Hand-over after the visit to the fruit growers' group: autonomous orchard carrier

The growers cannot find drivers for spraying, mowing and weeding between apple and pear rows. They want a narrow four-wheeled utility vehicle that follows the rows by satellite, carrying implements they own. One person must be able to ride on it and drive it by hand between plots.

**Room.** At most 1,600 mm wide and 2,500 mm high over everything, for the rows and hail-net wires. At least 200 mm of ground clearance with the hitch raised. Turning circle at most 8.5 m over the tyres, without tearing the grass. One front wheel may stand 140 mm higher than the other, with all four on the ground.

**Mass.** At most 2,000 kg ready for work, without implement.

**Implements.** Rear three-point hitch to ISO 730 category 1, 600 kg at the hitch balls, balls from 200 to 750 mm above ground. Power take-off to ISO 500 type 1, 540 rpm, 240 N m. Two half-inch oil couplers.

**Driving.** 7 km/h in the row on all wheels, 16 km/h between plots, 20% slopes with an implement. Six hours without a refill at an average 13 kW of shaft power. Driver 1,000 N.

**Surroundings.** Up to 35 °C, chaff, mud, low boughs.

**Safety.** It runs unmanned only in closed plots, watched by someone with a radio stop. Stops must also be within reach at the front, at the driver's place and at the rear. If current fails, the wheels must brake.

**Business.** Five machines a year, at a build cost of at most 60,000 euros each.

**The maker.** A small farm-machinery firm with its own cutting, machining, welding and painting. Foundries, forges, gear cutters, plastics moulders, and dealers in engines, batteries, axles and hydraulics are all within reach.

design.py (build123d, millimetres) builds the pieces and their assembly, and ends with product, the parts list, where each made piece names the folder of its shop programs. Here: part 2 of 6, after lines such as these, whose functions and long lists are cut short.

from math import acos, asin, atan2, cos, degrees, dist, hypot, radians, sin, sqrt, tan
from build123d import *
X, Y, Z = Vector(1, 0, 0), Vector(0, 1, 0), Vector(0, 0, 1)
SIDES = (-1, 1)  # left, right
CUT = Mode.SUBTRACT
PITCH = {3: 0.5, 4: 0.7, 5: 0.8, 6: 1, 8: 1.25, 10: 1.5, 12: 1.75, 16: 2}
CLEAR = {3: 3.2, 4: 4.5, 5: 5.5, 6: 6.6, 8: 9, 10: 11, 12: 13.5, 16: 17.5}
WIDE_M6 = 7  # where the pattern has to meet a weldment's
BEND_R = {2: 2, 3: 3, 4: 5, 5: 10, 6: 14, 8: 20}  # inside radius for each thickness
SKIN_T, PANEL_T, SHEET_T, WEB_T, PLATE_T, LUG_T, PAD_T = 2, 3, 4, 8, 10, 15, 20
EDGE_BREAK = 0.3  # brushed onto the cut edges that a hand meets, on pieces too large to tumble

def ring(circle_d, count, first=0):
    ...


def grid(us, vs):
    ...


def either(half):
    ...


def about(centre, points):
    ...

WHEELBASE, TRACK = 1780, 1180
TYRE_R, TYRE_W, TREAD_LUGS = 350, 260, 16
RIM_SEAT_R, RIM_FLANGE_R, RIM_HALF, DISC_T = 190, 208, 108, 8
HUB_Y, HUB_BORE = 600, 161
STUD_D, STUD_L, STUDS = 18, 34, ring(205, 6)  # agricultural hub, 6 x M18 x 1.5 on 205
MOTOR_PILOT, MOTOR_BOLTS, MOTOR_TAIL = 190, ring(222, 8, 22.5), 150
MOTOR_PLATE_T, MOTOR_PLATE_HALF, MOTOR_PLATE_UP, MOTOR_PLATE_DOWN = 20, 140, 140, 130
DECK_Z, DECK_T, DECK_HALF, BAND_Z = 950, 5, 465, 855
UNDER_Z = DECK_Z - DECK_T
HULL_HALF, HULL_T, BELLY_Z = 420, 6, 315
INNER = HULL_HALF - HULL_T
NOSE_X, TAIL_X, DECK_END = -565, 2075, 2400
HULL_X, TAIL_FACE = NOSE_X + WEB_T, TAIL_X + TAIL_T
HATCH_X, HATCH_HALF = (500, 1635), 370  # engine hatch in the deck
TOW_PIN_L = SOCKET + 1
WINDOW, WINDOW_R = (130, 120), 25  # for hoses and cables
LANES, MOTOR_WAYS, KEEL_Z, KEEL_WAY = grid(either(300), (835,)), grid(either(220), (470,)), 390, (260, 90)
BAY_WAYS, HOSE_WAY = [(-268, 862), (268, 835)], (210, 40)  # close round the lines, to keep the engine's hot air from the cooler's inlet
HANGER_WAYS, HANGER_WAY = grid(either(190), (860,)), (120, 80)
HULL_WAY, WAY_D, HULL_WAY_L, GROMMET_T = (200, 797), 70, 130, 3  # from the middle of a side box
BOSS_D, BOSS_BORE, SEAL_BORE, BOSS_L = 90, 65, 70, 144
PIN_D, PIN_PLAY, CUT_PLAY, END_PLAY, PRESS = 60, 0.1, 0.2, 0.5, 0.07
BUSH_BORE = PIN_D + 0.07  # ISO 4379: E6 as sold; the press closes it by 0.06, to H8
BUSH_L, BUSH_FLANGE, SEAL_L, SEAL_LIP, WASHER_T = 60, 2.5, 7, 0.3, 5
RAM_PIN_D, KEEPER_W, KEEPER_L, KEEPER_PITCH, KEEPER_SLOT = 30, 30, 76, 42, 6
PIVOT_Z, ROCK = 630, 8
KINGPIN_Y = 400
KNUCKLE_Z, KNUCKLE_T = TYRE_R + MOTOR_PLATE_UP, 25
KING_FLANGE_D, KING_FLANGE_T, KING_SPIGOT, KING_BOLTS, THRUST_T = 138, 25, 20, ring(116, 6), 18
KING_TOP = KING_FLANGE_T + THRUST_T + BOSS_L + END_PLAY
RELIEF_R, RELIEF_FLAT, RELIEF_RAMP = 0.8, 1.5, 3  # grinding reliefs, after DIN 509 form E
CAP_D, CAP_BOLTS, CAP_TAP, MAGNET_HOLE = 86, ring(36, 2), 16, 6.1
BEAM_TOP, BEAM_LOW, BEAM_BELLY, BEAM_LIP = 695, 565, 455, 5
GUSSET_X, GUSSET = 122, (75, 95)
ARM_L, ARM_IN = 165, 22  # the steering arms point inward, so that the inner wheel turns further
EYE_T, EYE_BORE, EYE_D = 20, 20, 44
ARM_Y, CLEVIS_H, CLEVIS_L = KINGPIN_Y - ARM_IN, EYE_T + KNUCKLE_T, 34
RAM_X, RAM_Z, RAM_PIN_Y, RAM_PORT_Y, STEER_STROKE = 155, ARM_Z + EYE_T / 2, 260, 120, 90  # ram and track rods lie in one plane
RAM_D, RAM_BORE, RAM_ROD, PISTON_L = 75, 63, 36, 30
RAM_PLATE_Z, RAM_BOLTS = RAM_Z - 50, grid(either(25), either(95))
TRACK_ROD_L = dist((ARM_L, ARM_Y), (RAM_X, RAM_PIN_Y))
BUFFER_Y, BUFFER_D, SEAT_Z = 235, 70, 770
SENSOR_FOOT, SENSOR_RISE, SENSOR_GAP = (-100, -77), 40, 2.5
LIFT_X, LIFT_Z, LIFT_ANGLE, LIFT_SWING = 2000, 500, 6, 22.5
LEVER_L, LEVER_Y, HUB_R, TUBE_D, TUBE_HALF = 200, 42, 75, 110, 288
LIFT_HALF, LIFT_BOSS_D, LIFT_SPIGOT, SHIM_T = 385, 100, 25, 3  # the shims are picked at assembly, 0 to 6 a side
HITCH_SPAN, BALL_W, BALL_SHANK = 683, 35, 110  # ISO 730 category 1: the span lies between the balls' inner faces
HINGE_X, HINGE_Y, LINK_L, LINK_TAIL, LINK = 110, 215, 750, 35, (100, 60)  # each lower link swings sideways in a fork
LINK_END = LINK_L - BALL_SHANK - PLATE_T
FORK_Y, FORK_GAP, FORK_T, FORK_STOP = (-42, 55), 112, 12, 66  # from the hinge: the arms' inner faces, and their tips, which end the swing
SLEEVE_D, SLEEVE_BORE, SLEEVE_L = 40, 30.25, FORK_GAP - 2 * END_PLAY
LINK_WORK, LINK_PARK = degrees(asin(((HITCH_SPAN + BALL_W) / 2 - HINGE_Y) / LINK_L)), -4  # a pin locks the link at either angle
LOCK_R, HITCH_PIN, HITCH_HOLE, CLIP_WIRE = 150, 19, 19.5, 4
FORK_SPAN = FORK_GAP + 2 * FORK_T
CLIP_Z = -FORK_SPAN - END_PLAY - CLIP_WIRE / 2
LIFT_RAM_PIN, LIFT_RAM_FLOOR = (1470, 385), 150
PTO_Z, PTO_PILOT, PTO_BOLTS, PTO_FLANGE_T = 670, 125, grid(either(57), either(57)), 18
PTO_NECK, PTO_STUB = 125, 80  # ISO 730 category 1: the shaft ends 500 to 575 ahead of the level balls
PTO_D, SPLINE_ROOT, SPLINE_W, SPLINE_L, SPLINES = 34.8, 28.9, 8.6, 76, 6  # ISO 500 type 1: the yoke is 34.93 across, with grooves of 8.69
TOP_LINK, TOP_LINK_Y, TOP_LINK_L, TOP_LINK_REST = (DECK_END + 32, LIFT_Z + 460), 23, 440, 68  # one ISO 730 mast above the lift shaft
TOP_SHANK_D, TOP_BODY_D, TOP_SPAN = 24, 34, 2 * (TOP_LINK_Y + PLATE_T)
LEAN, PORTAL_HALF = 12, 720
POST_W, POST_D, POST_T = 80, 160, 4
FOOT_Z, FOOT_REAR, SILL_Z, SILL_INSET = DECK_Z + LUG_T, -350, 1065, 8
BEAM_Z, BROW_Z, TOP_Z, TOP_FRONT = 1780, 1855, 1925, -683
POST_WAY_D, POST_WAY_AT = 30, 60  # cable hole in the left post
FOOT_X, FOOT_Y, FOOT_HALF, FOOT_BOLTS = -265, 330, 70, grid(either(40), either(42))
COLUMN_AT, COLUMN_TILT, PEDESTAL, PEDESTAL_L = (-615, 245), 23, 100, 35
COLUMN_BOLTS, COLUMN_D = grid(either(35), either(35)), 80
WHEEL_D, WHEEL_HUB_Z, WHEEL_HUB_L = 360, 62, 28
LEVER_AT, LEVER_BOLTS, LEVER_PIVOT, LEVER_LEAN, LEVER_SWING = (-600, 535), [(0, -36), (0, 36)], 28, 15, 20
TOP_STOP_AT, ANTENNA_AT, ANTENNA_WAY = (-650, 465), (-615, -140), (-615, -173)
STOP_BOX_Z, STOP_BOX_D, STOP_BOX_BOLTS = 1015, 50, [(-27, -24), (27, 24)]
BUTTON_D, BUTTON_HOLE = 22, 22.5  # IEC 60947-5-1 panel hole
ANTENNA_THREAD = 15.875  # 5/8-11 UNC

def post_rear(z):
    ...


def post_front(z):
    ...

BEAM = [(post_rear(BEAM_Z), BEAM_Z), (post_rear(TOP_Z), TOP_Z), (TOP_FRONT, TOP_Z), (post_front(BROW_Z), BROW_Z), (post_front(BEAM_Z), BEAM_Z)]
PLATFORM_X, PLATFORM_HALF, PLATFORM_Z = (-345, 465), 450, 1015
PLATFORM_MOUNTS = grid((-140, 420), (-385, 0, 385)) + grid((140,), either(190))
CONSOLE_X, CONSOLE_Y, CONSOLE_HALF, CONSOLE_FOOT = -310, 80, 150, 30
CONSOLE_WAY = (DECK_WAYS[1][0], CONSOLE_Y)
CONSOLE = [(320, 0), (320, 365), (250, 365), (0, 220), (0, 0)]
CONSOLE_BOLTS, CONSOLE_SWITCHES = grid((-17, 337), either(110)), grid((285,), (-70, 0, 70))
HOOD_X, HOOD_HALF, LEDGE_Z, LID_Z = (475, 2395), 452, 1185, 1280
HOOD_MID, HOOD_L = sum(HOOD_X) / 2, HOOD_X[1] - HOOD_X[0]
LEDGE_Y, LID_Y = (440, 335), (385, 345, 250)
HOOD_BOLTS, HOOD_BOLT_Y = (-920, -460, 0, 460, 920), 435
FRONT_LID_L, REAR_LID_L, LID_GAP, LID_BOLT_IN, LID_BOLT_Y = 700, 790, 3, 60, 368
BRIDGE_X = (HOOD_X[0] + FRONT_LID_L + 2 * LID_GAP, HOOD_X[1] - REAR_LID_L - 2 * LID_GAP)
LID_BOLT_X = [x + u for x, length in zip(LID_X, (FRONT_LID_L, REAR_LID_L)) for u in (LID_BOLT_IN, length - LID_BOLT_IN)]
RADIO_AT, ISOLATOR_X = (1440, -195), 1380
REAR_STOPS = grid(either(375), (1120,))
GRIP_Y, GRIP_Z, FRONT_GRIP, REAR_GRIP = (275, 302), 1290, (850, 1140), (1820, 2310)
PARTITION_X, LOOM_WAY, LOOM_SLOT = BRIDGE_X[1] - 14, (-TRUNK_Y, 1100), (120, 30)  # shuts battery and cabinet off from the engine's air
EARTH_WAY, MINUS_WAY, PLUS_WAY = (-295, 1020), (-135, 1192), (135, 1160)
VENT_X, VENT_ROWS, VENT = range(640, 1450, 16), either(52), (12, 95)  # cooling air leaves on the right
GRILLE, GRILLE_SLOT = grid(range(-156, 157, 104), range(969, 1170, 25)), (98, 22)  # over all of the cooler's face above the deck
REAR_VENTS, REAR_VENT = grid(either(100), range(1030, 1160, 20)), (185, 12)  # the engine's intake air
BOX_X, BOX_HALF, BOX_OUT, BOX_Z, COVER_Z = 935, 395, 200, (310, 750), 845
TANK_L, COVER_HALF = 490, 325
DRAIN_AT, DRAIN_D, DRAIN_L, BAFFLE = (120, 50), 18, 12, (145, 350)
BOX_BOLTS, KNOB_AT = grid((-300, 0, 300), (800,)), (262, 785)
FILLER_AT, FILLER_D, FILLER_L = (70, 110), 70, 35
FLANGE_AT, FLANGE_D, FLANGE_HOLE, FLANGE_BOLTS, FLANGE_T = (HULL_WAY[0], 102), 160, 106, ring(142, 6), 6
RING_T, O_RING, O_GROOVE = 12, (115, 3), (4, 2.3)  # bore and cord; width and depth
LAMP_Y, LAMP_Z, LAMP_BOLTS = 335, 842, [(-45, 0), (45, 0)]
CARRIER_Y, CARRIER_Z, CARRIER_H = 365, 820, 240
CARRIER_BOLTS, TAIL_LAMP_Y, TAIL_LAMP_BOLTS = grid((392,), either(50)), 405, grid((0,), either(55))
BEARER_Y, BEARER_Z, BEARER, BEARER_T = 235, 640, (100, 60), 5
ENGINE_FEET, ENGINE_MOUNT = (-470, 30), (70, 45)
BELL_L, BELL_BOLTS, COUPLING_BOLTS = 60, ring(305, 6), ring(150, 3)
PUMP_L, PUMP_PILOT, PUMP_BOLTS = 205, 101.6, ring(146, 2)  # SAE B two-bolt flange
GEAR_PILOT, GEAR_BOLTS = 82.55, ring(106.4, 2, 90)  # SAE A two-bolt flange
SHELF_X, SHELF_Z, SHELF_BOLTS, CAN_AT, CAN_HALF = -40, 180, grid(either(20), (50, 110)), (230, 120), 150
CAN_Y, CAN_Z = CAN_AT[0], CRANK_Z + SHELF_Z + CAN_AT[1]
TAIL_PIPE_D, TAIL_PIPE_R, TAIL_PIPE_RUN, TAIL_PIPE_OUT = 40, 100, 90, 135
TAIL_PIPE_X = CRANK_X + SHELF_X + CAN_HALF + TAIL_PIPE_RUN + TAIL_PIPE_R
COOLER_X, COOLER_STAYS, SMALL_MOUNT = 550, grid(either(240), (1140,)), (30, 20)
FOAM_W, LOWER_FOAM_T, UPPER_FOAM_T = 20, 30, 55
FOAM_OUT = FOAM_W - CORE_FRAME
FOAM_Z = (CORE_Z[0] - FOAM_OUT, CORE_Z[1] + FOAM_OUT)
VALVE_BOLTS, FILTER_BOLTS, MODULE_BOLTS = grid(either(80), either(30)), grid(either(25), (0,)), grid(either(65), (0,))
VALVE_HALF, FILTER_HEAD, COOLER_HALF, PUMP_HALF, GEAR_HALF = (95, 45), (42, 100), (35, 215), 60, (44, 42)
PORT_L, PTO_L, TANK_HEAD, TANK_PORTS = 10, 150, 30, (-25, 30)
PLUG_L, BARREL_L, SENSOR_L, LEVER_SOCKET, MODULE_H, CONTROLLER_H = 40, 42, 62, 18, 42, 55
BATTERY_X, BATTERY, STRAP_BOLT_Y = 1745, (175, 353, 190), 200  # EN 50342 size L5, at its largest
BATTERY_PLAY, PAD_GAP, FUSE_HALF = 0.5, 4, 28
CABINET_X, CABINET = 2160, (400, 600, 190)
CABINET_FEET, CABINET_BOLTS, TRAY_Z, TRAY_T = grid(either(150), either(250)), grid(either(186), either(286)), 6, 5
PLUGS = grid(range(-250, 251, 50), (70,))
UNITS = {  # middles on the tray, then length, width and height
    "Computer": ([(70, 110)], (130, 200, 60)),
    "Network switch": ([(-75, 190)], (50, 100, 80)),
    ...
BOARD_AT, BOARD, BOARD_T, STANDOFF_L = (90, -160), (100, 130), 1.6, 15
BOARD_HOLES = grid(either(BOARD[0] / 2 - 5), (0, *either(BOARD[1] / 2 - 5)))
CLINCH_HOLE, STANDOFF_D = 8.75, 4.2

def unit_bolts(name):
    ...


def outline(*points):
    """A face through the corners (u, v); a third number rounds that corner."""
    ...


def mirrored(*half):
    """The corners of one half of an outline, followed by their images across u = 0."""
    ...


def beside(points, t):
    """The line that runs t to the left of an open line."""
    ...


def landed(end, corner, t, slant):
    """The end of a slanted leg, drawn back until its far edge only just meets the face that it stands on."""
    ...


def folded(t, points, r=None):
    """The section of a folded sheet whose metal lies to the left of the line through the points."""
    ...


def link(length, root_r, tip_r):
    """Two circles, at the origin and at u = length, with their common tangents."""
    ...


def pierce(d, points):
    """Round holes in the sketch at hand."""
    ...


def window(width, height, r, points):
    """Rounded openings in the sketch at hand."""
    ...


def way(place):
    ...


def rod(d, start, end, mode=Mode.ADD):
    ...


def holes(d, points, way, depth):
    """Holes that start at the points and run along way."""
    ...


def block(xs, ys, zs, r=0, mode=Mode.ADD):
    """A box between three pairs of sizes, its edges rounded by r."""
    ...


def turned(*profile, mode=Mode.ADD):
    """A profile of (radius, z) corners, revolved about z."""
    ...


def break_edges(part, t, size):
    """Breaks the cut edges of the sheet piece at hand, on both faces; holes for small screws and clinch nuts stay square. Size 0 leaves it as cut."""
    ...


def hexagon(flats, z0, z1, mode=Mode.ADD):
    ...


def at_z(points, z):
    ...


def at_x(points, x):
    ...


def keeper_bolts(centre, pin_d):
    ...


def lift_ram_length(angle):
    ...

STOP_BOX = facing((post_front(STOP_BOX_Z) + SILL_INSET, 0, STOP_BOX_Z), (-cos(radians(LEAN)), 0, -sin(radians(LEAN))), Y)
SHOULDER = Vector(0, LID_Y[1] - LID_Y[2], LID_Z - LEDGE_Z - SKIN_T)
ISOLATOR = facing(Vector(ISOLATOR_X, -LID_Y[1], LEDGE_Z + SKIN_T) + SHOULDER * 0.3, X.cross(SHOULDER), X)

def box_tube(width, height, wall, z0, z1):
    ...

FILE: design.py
def make_knuckle_top(edge_break=EDGE_BREAK):
    """Carries the kingpin, and reaches back as the steering arm."""
    tip, outer = ARM_L + 26, INNER + MOTOR_PLATE_T - KINGPIN_Y
    inner = INNER - GUSSET[0] - KINGPIN_Y - 7
    with BuildPart() as part:
        with BuildSketch():
            add(outline((-MOTOR_PLATE_HALF, inner, 6), (MOTOR_PLATE_HALF + 10, inner, 15), (tip, -ARM_IN - 20, 25), (tip, outer, 25),
                        (82, outer, 15), (50, 72, 30), (-50, 72, 30), (-82, outer, 15), (-MOTOR_PLATE_HALF, outer, 6)))
            pierce(PIN_D, [(0, 0)])
            pierce(12, KING_BOLTS)
            pierce(EYE_BORE, [(ARM_L, -ARM_IN)])
        extrude(amount=KNUCKLE_T / 2, both=True)
        break_edges(part, KNUCKLE_T, edge_break)
    return part.part


def make_kingpin():
    r, flange = (PIN_D - PIN_PLAY) / 2, KING_FLANGE_D / 2

    def shank(shoulder, end, up):
        relief = [(r - RELIEF_R, shoulder, RELIEF_R), (r - RELIEF_R, shoulder + up * RELIEF_FLAT), (r, shoulder + up * (RELIEF_FLAT + RELIEF_RAMP))]
        return [(flange, shoulder - up), (flange - 1, shoulder), *relief, (r, end - up), (r - 1, end), (0, end)]

    with BuildPart() as part:
        turned(*reversed(shank(0, -KING_SPIGOT, -1)), *shank(KING_FLANGE_T, KING_TOP, 1))
        holes(CLEAR[12], at_z(KING_BOLTS, 0), Z, KING_FLANGE_T)
        holes(8, at_z(CAP_BOLTS, KING_TOP), -Z, CAP_TAP)
        holes(8 - PITCH[8], at_z(CAP_BOLTS, KING_TOP), -Z, CAP_TAP + 4)
    return part.part


def make_kingpin_cap():
    with BuildPart() as part:
        with BuildSketch():
            Circle(CAP_D / 2)
            pierce(CLEAR[8], CAP_BOLTS)
            pierce(MAGNET_HOLE, [(0, 0)])
        extrude(amount=WEB_T)
    return part.part


def make_sensor_bracket():
    riser, top = -BOSS_D / 2 - 10, SENSOR_RISE - SHEET_T
    with BuildPart() as part:
        extrude(Plane.YZ * folded(SHEET_T, [(SENSOR_FOOT[0] - 12, 0), (riser, 0), (riser, top), (20, top)]), 20, both=True)
        holes(CLEAR[8], at_z(grid((0,), SENSOR_FOOT), 0), Z, SHEET_T)
        holes(12.5, [(0, 0, top)], Z, SHEET_T)
    return part.part


# ---------------------------------------------------------------- rear lift

def make_lift_arm():  # one cheek of a fork
    end = HINGE_X + FORK_STOP
    with BuildPart() as part:
        with BuildSketch(Plane.XZ):
            add(outline((-HUB_R, -HUB_R, 70), (end, -HUB_R, 5), (end, HUB_R, 5), (-HUB_R, HUB_R, 70)))
            pierce(TUBE_D + 2 * CUT_PLAY, [(0, 0)])
        extrude(amount=PLATE_T / 2, both=True)
    return part.part


def make_fork_plate():
    start, end = 30 - HINGE_X, LOCK_R + 35
    with BuildPart() as part:
        with BuildSketch():
            add(outline((start, FORK_Y[0]), (end, FORK_Y[0], 20), (end, FORK_Y[1], 20), (start, FORK_Y[1])))
            pierce(RAM_PIN_D, [(0, 0)])
            pierce(10, [(-v, u) for u, v in keeper_bolts((0, 0), RAM_PIN_D)])
            pierce(HITCH_HOLE, [ring(2 * LOCK_R, 1, angle)[0] for angle in (LINK_PARK, LINK_WORK)])
        extrude(amount=FORK_T / 2, both=True)
    return part.part


def make_lower_link():
    with BuildPart() as part:
        box_tube(*LINK, SHEET_T, -LINK_TAIL, LINK_END)
        holes(SLEEVE_D, [(LINK[0] / 2, 0, 0)], -X, LINK[0])
        holes(HITCH_HOLE, [(LINK[0] / 2, 0, LOCK_R)], -X, LINK[0])
    return part.part


def make_link_sleeve():
    return sleeve(SLEEVE_D, SLEEVE_BORE, SLEEVE_L)


def make_link_cap():
    with BuildPart() as part:
        with BuildSketch():
            RectangleRounded(*LINK, 2 * SHEET_T)
        extrude(amount=PLATE_T)
    return part.part


def make_lift_lever(edge_break=EDGE_BREAK):
    with BuildPart() as part:
        with BuildSketch(Plane.XZ):
            add(link(LEVER_L, HUB_R, 38).rotate(Axis.Z, -90))
            pierce(TUBE_D + 2 * CUT_PLAY, [(0, 0)])
            pierce(RAM_PIN_D, [(0, -LEVER_L)])
            pierce(10, keeper_bolts((0, -LEVER_L), RAM_PIN_D))
        extrude(amount=LUG_T / 2, both=True)
        break_edges(part, LUG_T, edge_break)
    return part.part


def tube(d, wall, z0, z1):
    turned((d / 2 - wall, z0), (d / 2, z0), (d / 2, z1), (d / 2 - wall, z1))


def make_torque_tube():
    with BuildPart() as part:
        tube(TUBE_D, PLATE_T, -TUBE_HALF, TUBE_HALF)
        chamfer(part.edges().filter_by(GeomType.CIRCLE), EDGE_BREAK)
    return part.part


# ---------------------------------------------------------------- portal: welded, then powder coated

def post_length():
    return (BEAM_Z - FOOT_Z) / cos(radians(LEAN))


def make_right_post():
    level = (sin(radians(LEAN)), 0, cos(radians(LEAN)))
    with BuildPart() as part:
        box_tube(POST_D, POST_W, POST_T, -POST_D, post_length() + POST_D)
        split(bisect_by=Plane((0, 0, 0), z_dir=level), keep=Keep.TOP)
        split(bisect_by=Plane((0, 0, post_length()), z_dir=level), keep=Keep.BOTTOM)
        fillet([edge for end in part.faces() if end.inner_wires() for edge in end.edges()], EDGE_BREAK)
    return part.part


def make_left_post():
    post = make_right_post()
    with BuildPart() as part:
        add(post)
        holes(POST_WAY_D, [(0, POST_W / 2, POST_WAY_AT)], -Y, POST_T)
    return part.part


def sill_face(z):
    return post_front(z) + SILL_INSET


def make_portal_sill(edge_break=EDGE_BREAK):
    heel, crest = ((post_rear(z) - SILL_INSET, z) for z in (FOOT_Z, SILL_Z))
    line = [landed(heel, crest, SHEET_T, LEAN), crest, (sill_face(SILL_Z), SILL_Z), (sill_face(FOOT_Z), FOOT_Z)]
    with BuildPart() as part:
        extrude(Plane.XZ * folded(SHEET_T, line), PORTAL_HALF - POST_W, both=True)
        holes(4, [(STOP_BOX * Pos(*p)).position for p in STOP_BOX_BOLTS], -way(STOP_BOX), SHEET_T)
        holes(16, [STOP_BOX.position], -way(STOP_BOX), SHEET_T)
        break_edges(part, SHEET_T, edge_break)
    return part.part


def make_portal_foot(edge_break=EDGE_BREAK):
    toe = sill_face(FOOT_Z) - FOOT_X - 8
    with BuildPart() as part:
        with BuildSketch():
            add(outline((toe, -FOOT_HALF, 10), (FOOT_HALF, -FOOT_HALF, 10), (FOOT_HALF, FOOT_HALF, 10), (toe, FOOT_HALF, 10)))
            pierce(CLEAR[16], FOOT_BOLTS)
        extrude(amount=LUG_T)
        break_edges(part, LUG_T, edge_break)
    return part.part


def make_portal_beam(edge_break=EDGE_BREAK):
    with BuildPart() as part:
        extrude(Plane.XZ * folded(PANEL_T, [landed(*BEAM[:2], PANEL_T, LEAN), *BEAM[1:]]), PORTAL_HALF - PANEL_T, both=True)
        with BuildSketch(Plane.XY.offset(TOP_Z)):
            with Locations(COLUMN_AT):
                RectangleRounded(PEDESTAL - 4, PEDESTAL - 12, 6)
        extrude(amount=-PANEL_T, mode=CUT)
        for d, points in ((BUTTON_HOLE, [TOP_STOP_AT]), (CLEAR[16], [ANTENNA_AT]), (CLINCH_HOLE, about(LEVER_AT, LEVER_BOLTS)), (20, [LEVER_AT, ANTENNA_WAY])):
            holes(d, at_z(points, TOP_Z), -Z, PANEL_T)
        break_edges(part, PANEL_T, edge_break)
    return part.part


def make_beam_end():
    r = BEND_R[PANEL_T] + PANEL_T
    with BuildPart() as part:
        extrude(Plane.XZ * outline(BEAM[0], *((*p, r) for p in BEAM[1:4]), BEAM[4]), PANEL_T / 2, both=True)
    return part.part


def make_pedestal():
    with BuildPart() as part:
        box_tube(PEDESTAL, PEDESTAL, SHEET_T, -PEDESTAL, PEDESTAL_L)
        split(bisect_by=Plane((0, 0, 0), z_dir=(-sin(radians(COLUMN_TILT)), 0, cos(radians(COLUMN_TILT)))), keep=Keep.TOP)
    return part.part


def make_pedestal_top():
    with BuildPart() as part:
        with BuildSketch():
            RectangleRounded(PEDESTAL, PEDESTAL, 2 * SHEET_T)
            pierce(COLUMN_D + 1, [(0, 0)])
            pierce(8, COLUMN_BOLTS)
        extrude(amount=-WEB_T)
    return part.part


# ---------------------------------------------------------------- platform and console

def make_platform(edge_break=EDGE_BREAK):
    with BuildPart() as part:
        extrude(Plane.YZ.offset(PLATFORM_X[0]) * folded(SHEET_T, mirrored((PLATFORM_HALF, -26), (PLATFORM_HALF, 0))), PLATFORM_X[1] - PLATFORM_X[0])
        holes(CLEAR[8], at_z(PLATFORM_MOUNTS, 0), -Z, SHEET_T)
        holes(CLINCH_HOLE, at_z(about((CONSOLE_X, CONSOLE_Y), CONSOLE_BOLTS), 0), -Z, SHEET_T)
        holes(WAY_D, [(*CONSOLE_WAY, 0)], -Z, SHEET_T)  # cables to the console
        break_edges(part, SHEET_T, edge_break)
    return part.part


def make_console(edge_break=EDGE_BREAK):
    line = [*CONSOLE[1:4], (0, SKIN_T), (-CONSOLE_FOOT, SKIN_T)]
    with BuildPart() as part:
        extrude(Plane.XZ * folded(SKIN_T, line), CONSOLE_HALF - SKIN_T, both=True)
        holes(CLEAR[6], at_z(CONSOLE_BOLTS, 0), Z, SKIN_T)
        holes(BUTTON_HOLE, at_z(CONSOLE_SWITCHES, CONSOLE[1][1]), -Z, SKIN_T)
        break_edges(part, SKIN_T, edge_break)
    return part.part


def make_console_back():
    x, top = CONSOLE[1]
    with BuildPart() as part:
        extrude(Plane.XZ * folded(SKIN_T, [(x + CONSOLE_FOOT, SKIN_T), (x, SKIN_T), (x, top - SKIN_T)]), CONSOLE_HALF - SKIN_T, both=True)
        holes(CLEAR[6], at_z(CONSOLE_BOLTS, 0), Z, SKIN_T)
    return part.part


def make_console_cheek(edge_break=EDGE_BREAK):
    r = BEND_R[SKIN_T] + SKIN_T
    with BuildPart() as part:
        extrude(Plane.XZ * outline(*CONSOLE[:2], *((*p, r) for p in CONSOLE[2:4]), CONSOLE[4]), SKIN_T / 2, both=True)
        break_edges(part, SKIN_T, edge_break)
    return part.part


# ---------------------------------------------------------------- housing: TIG welded, then powder coated

def hood_side(side, edge_break):
    line = [(HOOD_BOLT_Y - 20, DECK_Z), (HOOD_HALF, DECK_Z), (LEDGE_Y[0], LEDGE_Z), (LEDGE_Y[1], LEDGE_Z)]
    foot, rise = Vector(-HOOD_MID, *line[1]), Vector(0, *line[2]) - Vector(0, *line[1])
    wall = Plane(foot + rise / 2, x_dir=X, z_dir=X.cross(rise))
    pipe = rise.length * (CAN_Z - wall.origin.Z) / rise.Z
    with BuildPart() as part:
        extrude(Plane.YZ * folded(SKIN_T, line), HOOD_L / 2, both=True)
        holes(CLINCH_HOLE, at_z(grid(HOOD_BOLTS, (HOOD_BOLT_Y,)), DECK_Z), Z, SKIN_T)
        holes(CLINCH_HOLE, [(x - HOOD_MID, LID_BOLT_Y, LEDGE_Z) for x in LID_BOLT_X], -Z, SKIN_T)
        if side < 0:
            mirror(about=Plane.XZ, mode=Mode.REPLACE)
        else:
            with BuildSketch(wall):  # air slots and the tail pipe's way
                with Locations(*grid(VENT_X, VENT_ROWS)):
                    SlotOverall(VENT[1], VENT[0], rotation=90)
                with Locations((TAIL_PIPE_X, pipe)):
                    Circle(WAY_D / 2)
            extrude(amount=2 * SKIN_T, both=True, mode=CUT)
        break_edges(part, SKIN_T, edge_break)
    return part.part


def make_left_housing_side(edge_break=EDGE_BREAK):
    return hood_side(-1, edge_break)


def make_right_housing_side(edge_break=EDGE_BREAK):
    return hood_side(1, edge_break)


def hood_section():
    r = BEND_R[SKIN_T] + SKIN_T
    return outline(*mirrored((HOOD_HALF, DECK_Z), (LEDGE_Y[0], LEDGE_Z, r), (LID_Y[1], LEDGE_Z), (LID_Y[2], LID_Z, r)))


def make_housing_front(edge_break=EDGE_BREAK):  # thicker than the rest: its grille stands at the driver's heels, and it holds the cooler's stays
    with BuildPart() as part:
        with BuildSketch(Plane.YZ):
            add(hood_section())
            window(*GRILLE_SLOT, 2, GRILLE)
            pierce(CLEAR[8], COOLER_STAYS)
        extrude(amount=PANEL_T)
        break_edges(part, PANEL_T, edge_break)
    return part.part


def make_housing_rear(edge_break=EDGE_BREAK):
    with BuildPart() as part:
        with BuildSketch(Plane.YZ):
            add(hood_section())
            with Locations(*REAR_VENTS):
                SlotOverall(*REAR_VENT, mode=CUT)
            pierce(BUTTON_HOLE, REAR_STOPS)
        extrude(amount=SKIN_T)
        break_edges(part, SKIN_T, edge_break)
    return part.part


def roof(length):
    """The section that the lids and the bridge share."""
    top = LEDGE_Z + SKIN_T
    extrude(Plane.YZ * folded(SKIN_T, mirrored((LID_Y[0], top), (LID_Y[1], top), (LID_Y[2], LID_Z))), length)


def lid(length, edge_break):
    with BuildPart() as part:
        roof(length)
        holes(WIDE_M6, at_z(grid((LID_BOLT_IN, length - LID_BOLT_IN), either(LID_BOLT_Y)), LEDGE_Z), Z, SKIN_T)
        break_edges(part, SKIN_T, edge_break)
    return part.part


def make_front_lid(edge_break=EDGE_BREAK):
    return lid(FRONT_LID_L, edge_break)


def make_rear_lid(edge_break=EDGE_BREAK):
    return lid(REAR_LID_L, edge_break)


def lid_grip(start, end, edge_break):
    """A rail that stands on a lid's shoulder, with a lip for the fingers."""
    root, lip = GRIP_Y
    foot = LID_Z - (root - LID_Y[2]) * SHOULDER.Z / SHOULDER.Y
    with BuildPart() as part:
        extrude(Plane.YZ * folded(PANEL_T, [(lip, GRIP_Z), (root, GRIP_Z), (root, foot)]), (end - start) / 2, both=True)
        break_edges(part, PANEL_T, edge_break)
    return part.part


def make_front_grip(edge_break=EDGE_BREAK):
    return lid_grip(*FRONT_GRIP, edge_break)


def make_rear_grip(edge_break=EDGE_BREAK):
    return lid_grip(*REAR_GRIP, edge_break)


def make_partition():  # its foot covers the end of the hatch
    wall = [Vector(*p) for p in beside([(HOOD_HALF, DECK_Z), (LEDGE_Y[0], LEDGE_Z)], SKIN_T)]
    eave, ridge, _ = (Vector(*p) for p in beside([(LID_Y[1], LEDGE_Z + SKIN_T), (LID_Y[2], LID_Z), (0, LID_Z)], SKIN_T))
    low, high, knee = (a + (b - a) * f for a, b, f in ((*wall, 0.06), (*wall, 0.98), (eave, ridge, 0.12)))
    foot = HOOD_BOLT_Y - 25
    with BuildPart() as part:
        extrude(Plane.XZ * folded(SKIN_T, [(0, LID_Z), (0, DECK_Z), (HATCH_X[1] + 10 - PARTITION_X, DECK_Z)]), HOOD_HALF, both=True)
        with BuildSketch(Plane.YZ):
            add(outline(*mirrored((foot, DECK_Z), (foot, low.Y), (low.X, low.Y), (high.X, high.Y), (knee.X, high.Y), (knee.X, knee.Y),
                                  (ridge.X, ridge.Y, BEND_R[SKIN_T]))))
            pierce(WAY_D, [(-CAN_Y, CAN_Z)])
            pierce(POST_WAY_D, [EARTH_WAY, MINUS_WAY, PLUS_WAY])
            with Locations(LOOM_WAY):
                SlotOverall(*LOOM_SLOT, rotation=90, mode=CUT)
        extrude(amount=HOOD_HALF, mode=Mode.INTERSECT)
    return part.part


def make_housing_bridge(edge_break=EDGE_BREAK):
    with BuildPart() as part:
        roof(BRIDGE_X[1] - BRIDGE_X[0])
        holes(BUTTON_HOLE, [(RADIO_AT[0] - BRIDGE_X[0], RADIO_AT[1], LID_Z)], -Z, SKIN_T)
        holes(BUTTON_HOLE, [ISOLATOR.position - X * BRIDGE_X[0]], -way(ISOLATOR), SKIN_T)
        break_edges(part, SKIN_T, edge_break)
    return part.part


# ---------------------------------------------------------------- side boxes: seal welded, then powder coated

def make_tank_wrap():
    with BuildPart() as part:
        extrude(folded(PANEL_T, mirrored((TANK_L / 2, SHEET_T), (TANK_L / 2, BOX_OUT))), BOX_Z[1] - BOX_Z[0] - 2 * PANEL_T)
    return part.part


def make_locker_wrap(edge_break=EDGE_BREAK):  # butts on the corner of the finished tank
    r = BEND_R[PANEL_T] + PANEL_T
    seam = BOX_HALF - TANK_L + r - sqrt(r**2 - BEND_R[PANEL_T]**2)
    with BuildPart() as part:
        extrude(folded(PANEL_T, [(seam, BOX_OUT), (-BOX_HALF, BOX_OUT), (-BOX_HALF, SHEET_T)]), BOX_Z[1] - BOX_Z[0] - PANEL_T)
        break_edges(part, PANEL_T, edge_break)
    return part.part


def make_tank_baffle():  # between the suction and the return pipe
    width, height = BAFFLE
    with BuildPart() as part:
        extrude(Plane.YZ * outline((15, 0), (width, 0), (width, height, 20), (0, height), (0, 15)), PANEL_T)
    return part.part


def make_box_back(edge_break=EDGE_BREAK):
    with BuildPart() as part:
        with BuildSketch(Plane.XZ):
            add(outline(*mirrored((BOX_HALF, BOX_Z[0]), (BOX_HALF, BOX_Z[1]), (COVER_HALF, COVER_Z))))
            pierce(CLEAR[10], BOX_BOLTS)
            with Locations(HULL_WAY):
                SlotOverall(HULL_WAY_L, WAY_D, mode=CUT)
        extrude(amount=-SHEET_T)
        break_edges(part, SHEET_T, edge_break)
    return part.part


def make_box_floor(edge_break=EDGE_BREAK):
    with BuildPart() as part:
        with BuildSketch():
            add(outline(*mirrored((BOX_HALF, SHEET_T), (BOX_HALF, BOX_OUT, BEND_R[PANEL_T] + PANEL_T))))
            pierce(DRAIN_D + 2, [DRAIN_AT])
            pierce(12, [(-BOX_HALF + 40, 40)])  # drains the locker
        extrude(amount=PANEL_T)
        break_edges(part, PANEL_T, edge_break)
    return part.part


def make_box_top():
    with BuildPart() as part:
        with BuildSketch():
            with Locations((BOX_HALF - TANK_L / 2, 0)):
                add(outline(*mirrored((TANK_L / 2, SHEET_T), (TANK_L / 2, BOX_OUT, BEND_R[PANEL_T] + PANEL_T))))
            pierce(FILLER_D - 2 * PANEL_T, [FILLER_AT])
            pierce(FLANGE_HOLE + 6, [FLANGE_AT])
        extrude(amount=-PANEL_T)
    return part.part


def make_tank_ring():  # seal welded on the box top, which closes its tapped holes from below
    with BuildPart() as part:
        with BuildSketch():
            Circle(FLANGE_D / 2)
            pierce(FLANGE_HOLE, [(0, 0)])
            pierce(6, FLANGE_BOLTS)
        extrude(amount=RING_T)
    return part.part


def make_knob_tab():
    with BuildPart() as part:
        with BuildSketch(Plane.XZ):
            add(outline(*mirrored((20, 0), (20, KNOB_AT[1] - BOX_Z[1] + 18, 10))))
            pierce(8, [(0, KNOB_AT[1] - BOX_Z[1])])
        extrude(amount=PLATE_T)
    return part.part


def make_box_cover():
    eave, ridge, gap = (BOX_HALF, BOX_Z[1]), (COVER_HALF, COVER_Z), SHEET_T + 1
    foot = landed(eave, ridge, SKIN_T, degrees(atan2(eave[0] - ridge[0], ridge[1] - eave[1])))
    with BuildPart() as part:
        extrude(Plane.XZ.offset(-gap) * folded(SKIN_T, mirrored(foot, ridge)), BOX_OUT - SKIN_T - gap, dir=Y)
    return part.part


def make_cover_cheek(edge_break=EDGE_BREAK):
    with BuildPart() as part:
        with BuildSketch(Plane.XZ):
            add(outline(*mirrored((BOX_HALF, BOX_Z[1]), (COVER_HALF, COVER_Z, BEND_R[SKIN_T] + SKIN_T))))
            pierce(CLEAR[8], [KNOB_AT])
        extrude(amount=SKIN_T)
        break_edges(part, SKIN_T, edge_break)
    return part.part


# ---------------------------------------------------------------- brackets and the electrics' own pieces

def make_lamp_carrier(edge_break=EDGE_BREAK):
    start, out = TAIL_FACE, DECK_HALF - DECK_T - 4
    with BuildPart() as part:
        extrude(folded(PANEL_T, [(DECK_END, CARRIER_Y), (DECK_END, out), (start, out), (start, CARRIER_Y)]), CARRIER_H / 2, both=True)
        holes(CLEAR[8], at_x(CARRIER_BOLTS, start), X, PANEL_T)
        holes(CLINCH_HOLE, at_x(about((TAIL_LAMP_Y, 0), TAIL_LAMP_BOLTS), DECK_END), -X, PANEL_T)
        holes(16, [(DECK_END, TAIL_LAMP_Y, 0)], -X, PANEL_T)
        break_edges(part, PANEL_T, edge_break)
    return part.part


def make_battery_tray():
    half = BATTERY[0] / 2 + BATTERY_PLAY
    with BuildPart() as part:
        extrude(Plane.XZ * folded(PANEL_T, mirrored((half, 30), (half, PANEL_T))), STRAP_BOLT_Y + 16, both=True)
        holes(CLEAR[8], at_z(grid((0,), either(STRAP_BOLT_Y)), 0), Z, PANEL_T)
    return part.part


def make_battery_strap():
    half, top = BATTERY[1] / 2 + PANEL_T + BATTERY_PLAY, BATTERY[2] + PAD_GAP + PANEL_T
    with BuildPart() as part:
        extrude(Plane.YZ * folded(PANEL_T, mirrored((STRAP_BOLT_Y + 16, PANEL_T), (half, PANEL_T), (half, top))), 20, both=True)
        holes(CLEAR[8], at_z(grid((0,), either(STRAP_BOLT_Y)), 0), Z, PANEL_T)
    return part.part

def make_tail_pipe():
    with BuildPart() as part:
        with BuildLine(Plane.XZ) as path:
            FilletPolyline((0, 0), (TAIL_PIPE_RUN + TAIL_PIPE_R, 0), (TAIL_PIPE_RUN + TAIL_PIPE_R, -TAIL_PIPE_R - TAIL_PIPE_OUT), radius=TAIL_PIPE_R)
        with BuildSketch(Plane.YZ):
            Circle(TAIL_PIPE_D / 2)
            Circle(TAIL_PIPE_D / 2 - SKIN_T, mode=CUT)
        sweep(path=path.line)
    return part.part


def make_cabinet_tray():
    with BuildPart() as part:
        with BuildSketch():
            RectangleRounded(CABINET[0] - 60, CABINET[1] - 60, 10)
            pierce(CLEAR[8], CABINET_FEET)
            pierce(5, [p for name, (spots, _) in UNITS.items() for at in spots for p in about(at, unit_bolts(name))])
            pierce(STANDOFF_D, about(BOARD_AT, BOARD_HOLES))
        extrude(amount=TRAY_T)
    return part.part


def make_interface_board():
    with BuildPart() as part:
        with BuildSketch():
            Rectangle(*BOARD)
            pierce(CLEAR[3], BOARD_HOLES)
        extrude(amount=BOARD_T)
    return part.part


# ---------------------------------------------------------------- bought parts, drawn to their outside sizes

def threads(d, points, along, length, pitch=None, male=False):
    return [{"male": male, "d": d, "pitch": pitch or PITCH[d], "from": list(p), "to": list(Vector(p) + along * length)} for p in points]


ORIGIN = [(0, 0, 0)]
HUB_Z = HUB_Y - INNER - MOTOR_PLATE_T
PLATFORM_MOUNT = (40, PLATFORM_Z - SHEET_T - DECK_Z)
STUD_M8 = 15
WHEEL_NUT_Z, COUPLER_L, TAIL_LAMP_SEAT = WHEEL_HUB_Z + WHEEL_HUB_L, 26, 9
BARREL_THREAD = threads(BUTTON_D, ORIGIN, -Z, 15, 1.5, male=True)
VALVE_THREADS = threads(8, at_z(VALVE_BOLTS, 0), Z, 14)
THREADS = {
    "Wheel motor": threads(12, at_z(MOTOR_BOLTS, 0), Z, 20),
    "Wheel hub": threads(STUD_D, at_z(STUDS, HUB_Z), Z, STUD_L, 1.5, male=True),
    "Wheel nut": threads(STUD_D, ORIGIN, Z, 20, 1.5),
    "Grease nipple": threads(6, ORIGIN, -Z, 6, male=True),
    "Buffer": threads(10, ORIGIN, Z, PLATE_T, male=True),
    "Steering ram": threads(12, at_z(RAM_BOLTS, RAM_PLATE_Z - RAM_Z), Z, 24),
    "Shoulder screw": threads(16, [(0, 0, -KNUCKLE_T)], -Z, 23, male=True),
    "Top link pin": threads(16, [(0, 0, END_PLAY - TOP_SPAN)], -Z, 25, male=True),
    "Tow pin": threads(16, [(0, 0, -TOW_PIN_L)], -Z, 16, male=True),
    "Angle sensor": threads(12, ORIGIN, Z, 45, 1, male=True),
    "Oil coupler": threads(20, ORIGIN, -Z, COUPLER_L, 1.5, male=True),
    "Engine": threads(10, at_x(BELL_BOLTS, 0), -X, 18) + threads(8, at_x(COUPLING_BOLTS, -20), -X, 14)
    + threads(8, [(x + SHELF_X, s * y, SHELF_Z) for s in SIDES for x, y in SHELF_BOLTS], -Z, 14),
    "Engine mount": threads(10, ORIGIN, -Z, 18, male=True) + threads(10, [(0, 0, ENGINE_MOUNT[1])], -Z, 18),
    "Small mount": threads(8, ORIGIN, -Z, STUD_M8, male=True) + threads(8, [(0, 0, SMALL_MOUNT[1])], -Z, 12),
    "Platform mount": threads(8, ORIGIN, -Z, STUD_M8, male=True) + threads(8, [(0, 0, PLATFORM_MOUNT[1])], -Z, 14),
    "Bell housing": threads(12, at_z(PUMP_BOLTS, BELL_L), -Z, 18),
    "Drive pump": threads(10, at_z(GEAR_BOLTS, PUMP_L), -Z, 18),
    "Cooler": threads(8, [(HOOD_X[0] - COOLER_X, y, z - BEARER_Z - SMALL_MOUNT[1]) for y, z in COOLER_STAYS], X, 18),
    "Steering valve": VALVE_THREADS, "Drive valve": VALVE_THREADS, "Implement valve": VALVE_THREADS, "Valve controller": VALVE_THREADS,
    "Oil filter": threads(8, at_z(FILTER_BOLTS, 0), Z, 14),
    "Horn": threads(8, at_z(FILTER_BOLTS, 0), Z, 14),
    "Weld nut": threads(16, ORIGIN, Z, 13),
    "Drain boss": threads(DRAIN_D, ORIGIN, Z, DRAIN_L, 1.5),
    "Drain plug": threads(DRAIN_D, ORIGIN, -Z, DRAIN_L, 1.5, male=True),
    "Front module": threads(6, at_z(MODULE_BOLTS, 0), Z, 17),
    "Cabinet": threads(6, at_z(CABINET_BOLTS, CABINET[2]), -Z, 14) + threads(25, at_x(PLUGS, -CABINET[0] / 2), X, 6, 1.5),
    "Cabinet plug": threads(25, ORIGIN, -Z, 10, 1.5, male=True),
    "Headlamp": threads(8, at_z(LAMP_BOLTS, 0), Z, 20),
    "Stop box": threads(BUTTON_D, [(0, 0, STOP_BOX_D)], -Z, 46, 1.5),
    "Stop button": BARREL_THREAD, "Key switch": BARREL_THREAD, "Mode switch": BARREL_THREAD, "Reset button": BARREL_THREAD,
    "Battery isolator": BARREL_THREAD, "Radio antenna": BARREL_THREAD,
    "Panel nut": threads(BUTTON_D, ORIGIN, Z, 7, 1.5),
    "Satellite antenna": threads(ANTENNA_THREAD, ORIGIN, Z, 26, 2.309),
    "Antenna bolt": threads(ANTENNA_THREAD, ORIGIN, -Z, 22, 2.309, male=True),
    "Steering shaft": threads(16, [(0, 0, WHEEL_NUT_Z - 1)], Z, 23, male=True),
    "Cover knob": threads(8, ORIGIN, -Z, 14, male=True),
}


def cut_threads(name):
    """Adds the studs and cuts the tapped holes that the part is listed with."""
    for male, mode in ((True, Mode.ADD), (False, CUT)):
        runs = [(t["d"], t["from"], Vector(t["to"]) - Vector(t["from"])) for t in THREADS[name] if t["male"] == male]
        if runs:
            add([Solid.make_cylinder(d / 2, run.length, Plane(start, z_dir=run)) for d, start, run in runs], mode=mode)


def make_tyre():
    half, base = TYRE_W / 2, TYRE_R - 28
    carcass = [(RIM_SEAT_R, RIM_HALF, 5), (RIM_FLANGE_R + 4, RIM_HALF), (245, half + 1, 60), (base, half - 12, 36)]
    cavity = [(RIM_SEAT_R, RIM_HALF - 18), (245, half - 16, 50), (base - 16, half - 28, 24)]
    crown = [(base - 30, half - 22), (265, half - 12), (265, half - 3), (TYRE_R, half - 3), (TYRE_R, -20), (base - 6, -20), (base - 6, half - 44)]
    with BuildPart() as lug:
        turned(*crown)
        extrude(Plane.XZ * outline((-70, -12), (-42, -14), (22, 62), (60, half + 5), (22, half + 5), (-8, 72)), TYRE_R + 1, dir=Y, mode=Mode.INTERSECT)
        split(bisect_by=Plane((35, TYRE_R - 16, half - 3), z_dir=(0.1, 1, 0.25)), keep=Keep.BOTTOM)  # the shoulder falls away
    lugs = [one.rotate(Axis.Z, 360 * (k + shift) / TREAD_LUGS + 5) for one, shift in ((lug.part, 0), (lug.part.mirror(Plane.XY), 0.5)) for k in range(TREAD_LUGS)]
    with BuildPart() as part:
        turned(*carcass, *((r, -z, *rest) for r, z, *rest in reversed(carcass)))
        turned(*cavity, *((r, -z, *rest) for r, z, *rest in reversed(cavity)), mode=CUT)
        add(lugs, clean=False)
    return part.part


def make_rim():
    face = HUB_Y - TRACK / 2
    barrel = [(RIM_FLANGE_R, -RIM_HALF), (RIM_SEAT_R, -RIM_HALF), (RIM_SEAT_R, -70), (170, -50), (170, 55),
              (RIM_SEAT_R, 75), (RIM_SEAT_R, RIM_HALF), (RIM_FLANGE_R, RIM_HALF)]
    with BuildPart() as part:
        revolve(Plane.XZ * folded(5, barrel, 4), Axis.Z)
        revolve(Plane.XZ * folded(DISC_T, [(HUB_BORE / 2, face), (130, face), (150, face + 22), (167, face + 22)], 6), Axis.Z)
        holes(STUD_D + 1, at_z(STUDS, face), Z, DISC_T)
        rod(10, (0, 167, 58), (0, 152, 92))  # valve
    return part.part


def make_wheel_nut():
    with BuildPart() as part:
        rod(32, (0, 0, 0), (0, 0, 4))
        hexagon(24, 4, 20)
        cut_threads("Wheel nut")
    return part.part


MOTOR_PORTS = [(-35, 20), (35, 20), (-25, -40), (25, -40)]  # forward, reverse, brake release, case drain
PICKUP = (0, 55)


def make_wheel_motor():
    pilot = MOTOR_PILOT / 2 - 0.05
    with BuildPart() as part:
        turned((0, -MOTOR_TAIL), (80, -MOTOR_TAIL, 10), (80, -95), (pilot, -90), (pilot, 0), (125, 0), (125, 20), (92, 20), (88, 60), (75, 100),
               (75, HUB_Z - 24), (40.05, HUB_Z - 24), (40.05, -40), (0, -40))
        for (u, v), d in zip(MOTOR_PORTS + [PICKUP], (28, 28, 18, 18, 16)):
            rod(d, (u, v, -MOTOR_TAIL), (u, v, -MOTOR_TAIL - PORT_L))
        cut_threads("Wheel motor")
    return part.part


def make_wheel_hub():
    pilot = HUB_BORE / 2 - 0.1
    with BuildPart() as part:
        turned((0, -39.9), (40, -39.9), (40, HUB_Z - 20), (125, HUB_Z - 20), (125, HUB_Z), (pilot, HUB_Z), (pilot, HUB_Z + 24),
               (72, HUB_Z + 28), (72, HUB_Z + 100, 10), (0, HUB_Z + 100))
        cut_threads("Wheel hub")
    return part.part


def sleeve(outside, bore, length):
    with BuildPart() as part:
        tube(outside, (outside - bore) / 2, 0, length)
    return part.part


def make_bush():  # takes grease from its end or from the groove round it, so that it needs no clocking
    out, bore, rim = (BOSS_BORE + PRESS) / 2, BUSH_BORE / 2, SEAL_BORE / 2 - 0.1
    feed, neck, groove = BUSH_L / 2, BUSH_L - BUSH_FLANGE, 0.7
    with BuildPart() as part:
        turned((bore, 0.5), (bore + 0.5, 0), (out - 0.5, 0), (out, 2), (out, feed - 3), (out - groove, feed - 3), (out - groove, feed + 3), (out, feed + 3),
               (out, neck), (rim, neck), (rim, BUSH_L), (bore + 0.5, BUSH_L), (bore, BUSH_L - 0.5))
        holes(4, [(out + 1, 0, feed)], -X, out - bore + 2)
        block((bore - 1, bore + groove), either(2.5), (0, BUSH_L), mode=CUT)
    return part.part


def make_lip_seal():
    out, lip = (SEAL_BORE + PRESS) / 2, (PIN_D - PIN_PLAY) / 2 - SEAL_LIP
    with BuildPart() as part:
        turned((out, 0), (out, SEAL_L), (lip + 1.2, SEAL_L), (lip, 2), (lip + 1.2, 0), (lip + 2, 0), (lip + 2, 4.5), (out - 1.5, 4.5), (out - 1.5, 0))
    return part.part


def make_thrust_washer():
    return sleeve(BOSS_D, PIN_D + CUT_PLAY, WASHER_T)


def make_shim_pack():
    return sleeve(BOSS_D, PIN_D + CUT_PLAY, SHIM_T)


def make_thrust_ring():
    return sleeve(BOSS_D, PIN_D, THRUST_T / 2)


def edging(width, height, r, wall):
    """A rubber lining for an opening in a wall; its lip lies on z = 0."""
    def shape(grow):
        if height > 2 * r:
            return RectangleRounded(width + 2 * grow, height + 2 * grow, r + grow)
        return SlotOverall(width + 2 * grow, height + 2 * grow) if width > height else Circle(r + grow)

    sleeve_face, lip_face, clear_face = shape(0), shape(2 * GROMMET_T), shape(-GROMMET_T)
    with BuildPart() as part:
        extrude(sleeve_face, -wall - GROMMET_T)
        extrude(lip_face, GROMMET_T)
        extrude(clear_face, wall + GROMMET_T, both=True, mode=CUT)
    return part.part


def make_grommet():
    return edging(WAY_D, WAY_D, WAY_D / 2, DECK_T)


def make_post_grommet():
    return edging(POST_WAY_D, POST_WAY_D, POST_WAY_D / 2, POST_T)


def make_tank_edging():
    return edging(HULL_WAY_L, WAY_D, WAY_D / 2, HULL_T + SHEET_T)


def make_loom_edging():
    return edging(*LOOM_SLOT, LOOM_SLOT[1] / 2, SKIN_T)


def make_hanger_edging():
    return edging(*HANGER_WAY, WINDOW_R, LUG_T)


def make_keel_edging():
    return edging(*KEEL_WAY, WINDOW_R, HULL_T)


def make_hose_edging():
    return edging(*HOSE_WAY, HOSE_WAY[1] / 2, HULL_T)


def make_window_edging():
    return edging(*WINDOW, WINDOW_R, PLATE_T)


def air_seal(t, height):
    """A foam U round half of the cooler's face, before it is squeezed: it keeps the fan from drawing its own hot air."""
    half = COOLER_HALF[1] + FOAM_OUT
    with BuildPart() as part:
        extrude(outline(*mirrored((half, 0), (half, height), (half - FOAM_W, height), (half - FOAM_W, FOAM_W))), t)
    return part.part


def make_lower_air_seal():
    return air_seal(LOWER_FOAM_T, UNDER_Z - FOAM_Z[0])


def make_upper_air_seal():
    return air_seal(UPPER_FOAM_T, FOAM_Z[1] - DECK_Z)


def make_grease_nipple():
    with BuildPart() as part:
        hexagon(7, 0, 3)
        turned((0, 3), (2, 3), (2, 6), (3.25, 7.5), (2, 10), (0, 10))
        cut_threads("Grease nipple")
    return part.part


def make_buffer():
    rock, rise = radians(ROCK), BEAM_TOP - PIVOT_Z
    meets = PIVOT_Z + rise / cos(rock) + (BUFFER_Y + BUFFER_D / 2) * tan(rock)
    with BuildPart() as part:
        rod(BUFFER_D, (0, 0, 0), (0, 0, meets - SEAT_Z))
        cut_threads("Buffer")
    return part.part


def rubber_mount(name, d, height):
    with BuildPart() as part:
        turned((0, 0), (d / 2, 0), (d / 2, 3), (d / 2 - 3, height / 2), (d / 2, height - 3), (d / 2, height), (0, height))
        cut_threads(name)
    return part.part


def make_engine_mount():  # its steel cap stops it after 3 mm sideways
    d, height = ENGINE_MOUNT
    core = rubber_mount("Engine mount", d, height)
    with BuildPart() as part:
        add(core)
        tube(d, 5, 0, height / 2)
        turned((d / 2 - 5, height), (d / 2 + 6, height, 5), (d / 2 + 6, 10), (d / 2 + 3, 10), (d / 2 + 3, height - 3), (d / 2 - 5, height - 3))
    return part.part


def make_small_mount():
    return rubber_mount("Small mount", *SMALL_MOUNT)


def make_platform_mount():
    return rubber_mount("Platform mount", *PLATFORM_MOUNT)


def make_steering_ram():
    room = STEER_STROKE + PISTON_L / 2
    with BuildPart() as part:
        rod(RAM_D, (0, -room - 30, 0), (0, room + 30, 0))
        for side in SIDES:
            block(either(38), (side * 75, side * 115), (0, RAM_PLATE_Z - RAM_Z))
            rod(22, (0, side * RAM_PORT_Y, 15), (50, side * RAM_PORT_Y, 15))
        rod(RAM_BORE, (0, -room, 0), (0, room, 0), CUT)
        rod(RAM_ROD, (0, -RAM_PIN_Y, 0), (0, RAM_PIN_Y, 0), CUT)
        cut_threads("Steering ram")
    return part.part


def make_steering_rod():  # a clevis on each end holds the track rod's eye on the axis
    half, neck, throat = CLEVIS_H / 2, RAM_PIN_Y - CLEVIS_L, RAM_PIN_Y - EYE_D / 2 - 1
    with BuildPart() as part:
        rod(RAM_ROD - PIN_PLAY, (0, -neck, 0), (0, neck, 0))
        rod(RAM_BORE - PIN_PLAY, (0, -PISTON_L / 2, 0), (0, PISTON_L / 2, 0))
        for side in SIDES:
            block(either(20), (side * neck, side * RAM_PIN_Y), either(half))
            rod(EYE_D, (0, side * RAM_PIN_Y, -half), (0, side * RAM_PIN_Y, half))
            block(either(EYE_D), (side * throat, side * (RAM_PIN_Y + EYE_D)), either(EYE_T / 2), mode=CUT)
        holes(EYE_BORE, at_z(grid((0,), either(RAM_PIN_Y)), -half), Z, CLEVIS_H)
    return part.part


def make_track_rod():
    eyes = [(0, 0, 0), (TRACK_ROD_L, 0, 0)]
    with BuildPart() as part:
        block((0, TRACK_ROD_L), either(12), (2, EYE_T - 2), 3)
        for eye in eyes:
            rod(EYE_D, Vector(eye) + Z * CUT_PLAY, Vector(eye) + Z * (EYE_T - CUT_PLAY))
        holes(EYE_BORE, eyes, Z, EYE_T)
    return part.part


def make_shoulder_screw():
    with BuildPart() as part:
        rod(EYE_BORE - 0.05, (0, 0, -KNUCKLE_T), (0, 0, EYE_T))
        rod(30, (0, 0, EYE_T), (0, 0, EYE_T + 14))
        hexagon(10, EYE_T + 6, EYE_T + 14, CUT)
        cut_threads("Shoulder screw")
    return part.part


def make_angle_sensor():
    with BuildPart() as part:
        rod(10.5, (0, 0, 0), (0, 0, SENSOR_L))
        cut_threads("Angle sensor")
    return part.part


def make_magnet():
    with BuildPart() as part:
        rod(6, (0, 0, 0), (0, 0, 3))
    return part.part


def ram_eye():
    half = LEVER_Y - END_PLAY
    rod(56, (0, -half, 0), (0, half, 0))
    rod(RAM_PIN_D, (0, -half, 0), (0, half, 0), CUT)


def make_lift_ram():
    end = LIFT_RAM_FLOOR + PISTON_L + lift_ram_length(LIFT_SWING) - lift_ram_length(-LIFT_SWING)
    with BuildPart() as part:
        rod(RAM_D, (40, 0, 0), (end + 40, 0, 0))
        block((0, 45), either(20), either(20))
        block((130, 220), either(25), (25, 65))  # load-holding valve
        ram_eye()
        rod(RAM_BORE, (LIFT_RAM_FLOOR, 0, 0), (end, 0, 0), CUT)
        rod(RAM_ROD, (end, 0, 0), (end + 40, 0, 0), CUT)
    return part.part


def make_lift_rod():
    piston = LIFT_RAM_FLOOR - lift_ram_length(-LIFT_SWING)
    with BuildPart() as part:
        rod(RAM_ROD - PIN_PLAY, (piston, 0, 0), (0, 0, 0))
        rod(RAM_BORE - PIN_PLAY, (piston, 0, 0), (piston + PISTON_L, 0, 0))
        ram_eye()
    return part.part


def make_ball_end():  # the ball swivels; it stands square to the implement when the link is at its working angle
    half = Vector(sin(radians(LINK_WORK)), cos(radians(LINK_WORK))) * (BALL_W / 2)
    with BuildPart() as part:
        block((-BALL_SHANK, -25), either(10), either(26))
        rod(76, (0, -10, 0), (0, 10, 0))
        rod(38, -half, half)
        rod(22.4, -half, half, CUT)  # ISO 730 category 1 lower hitch point
    return part.part


def make_top_link():  # a turnbuckle, as set for an upright mast
    with BuildPart() as part:
        rod(TOP_SHANK_D, (0, 0, 0), (TOP_LINK_L, 0, 0))
        rod(TOP_BODY_D, (100, 0, 0), (TOP_LINK_L - 100, 0, 0))
        rod(44, (90, 0, 0), (100, 0, 0))  # lock nut
        rod(10, (TOP_LINK_L / 2, -50, 0), (TOP_LINK_L / 2, 50, 0))
        for x in (0, TOP_LINK_L):
            rod(52, (x, -14, 0), (x, 14, 0))
            rod(30, (x, -22, 0), (x, 22, 0))
            rod(19.3, (x, -22, 0), (x, 22, 0), CUT)  # ISO 730 category 1 upper hitch point
    return part.part


def make_lock_pin():  # with a grip, and a cross hole for its clip
    r, tip = HITCH_PIN / 2, -FORK_SPAN - 16
    with BuildPart() as part:
        turned((0, tip), (r - 3, tip), (r, tip + 5), (r, 0), (15, 0), (15, 6), (8, 10), (8, 24), (15, 28), (15, 34, 3), (0, 34))
        holes(CLIP_WIRE + CUT_PLAY, [(r, 0, CLIP_Z)], -X, HITCH_PIN)
    return part.part


def hitch_bolt(name):
    with BuildPart() as part:
        rod(HITCH_PIN, THREADS[name][0]["from"], (0, 0, 0))
        hexagon(30, 0, 12)
        cut_threads(name)
    return part.part


def make_top_link_pin():
    return hitch_bolt("Top link pin")


def make_tow_pin():  # its shoulder is drawn tight on the weld nut, so that it cannot squeeze the socket
    return hitch_bolt("Tow pin")


def make_spring_clip():  # its straight leg lies in the pin's cross hole, the other grips the pin's side
    crest = (HITCH_PIN + CLIP_WIRE) / 2 / cos(radians(30))
    dip = crest - 13 * tan(radians(30))
    with BuildPart() as part:
        with BuildLine() as path:
            FilletPolyline((-25, 0), (45, 0), (45, 20), (30, 20), (13, dip), (0, crest), (-13, dip), (-25, 14), radius=6)
        with BuildSketch(Plane.YZ.offset(-25)):
            Circle(CLIP_WIRE / 2)
        sweep(path=path.line)
    return part.part


def make_take_off_motor():
    with BuildPart() as part:
        rod(PTO_PILOT, (0, 0, -PTO_L), (0, 0, 0))
        extrude(outline(*mirrored((75, -75, 15), (75, 75, 15))), PTO_FLANGE_T)
        rod(90, (0, 0, 0), (0, 0, PTO_NECK))  # bearing housing
        rod(PTO_D + PIN_PLAY, (0, 0, -20), (0, 0, PTO_NECK), CUT)
        holes(CLEAR[12], at_z(PTO_BOLTS, 0), Z, PTO_FLANGE_T)
    return part.part
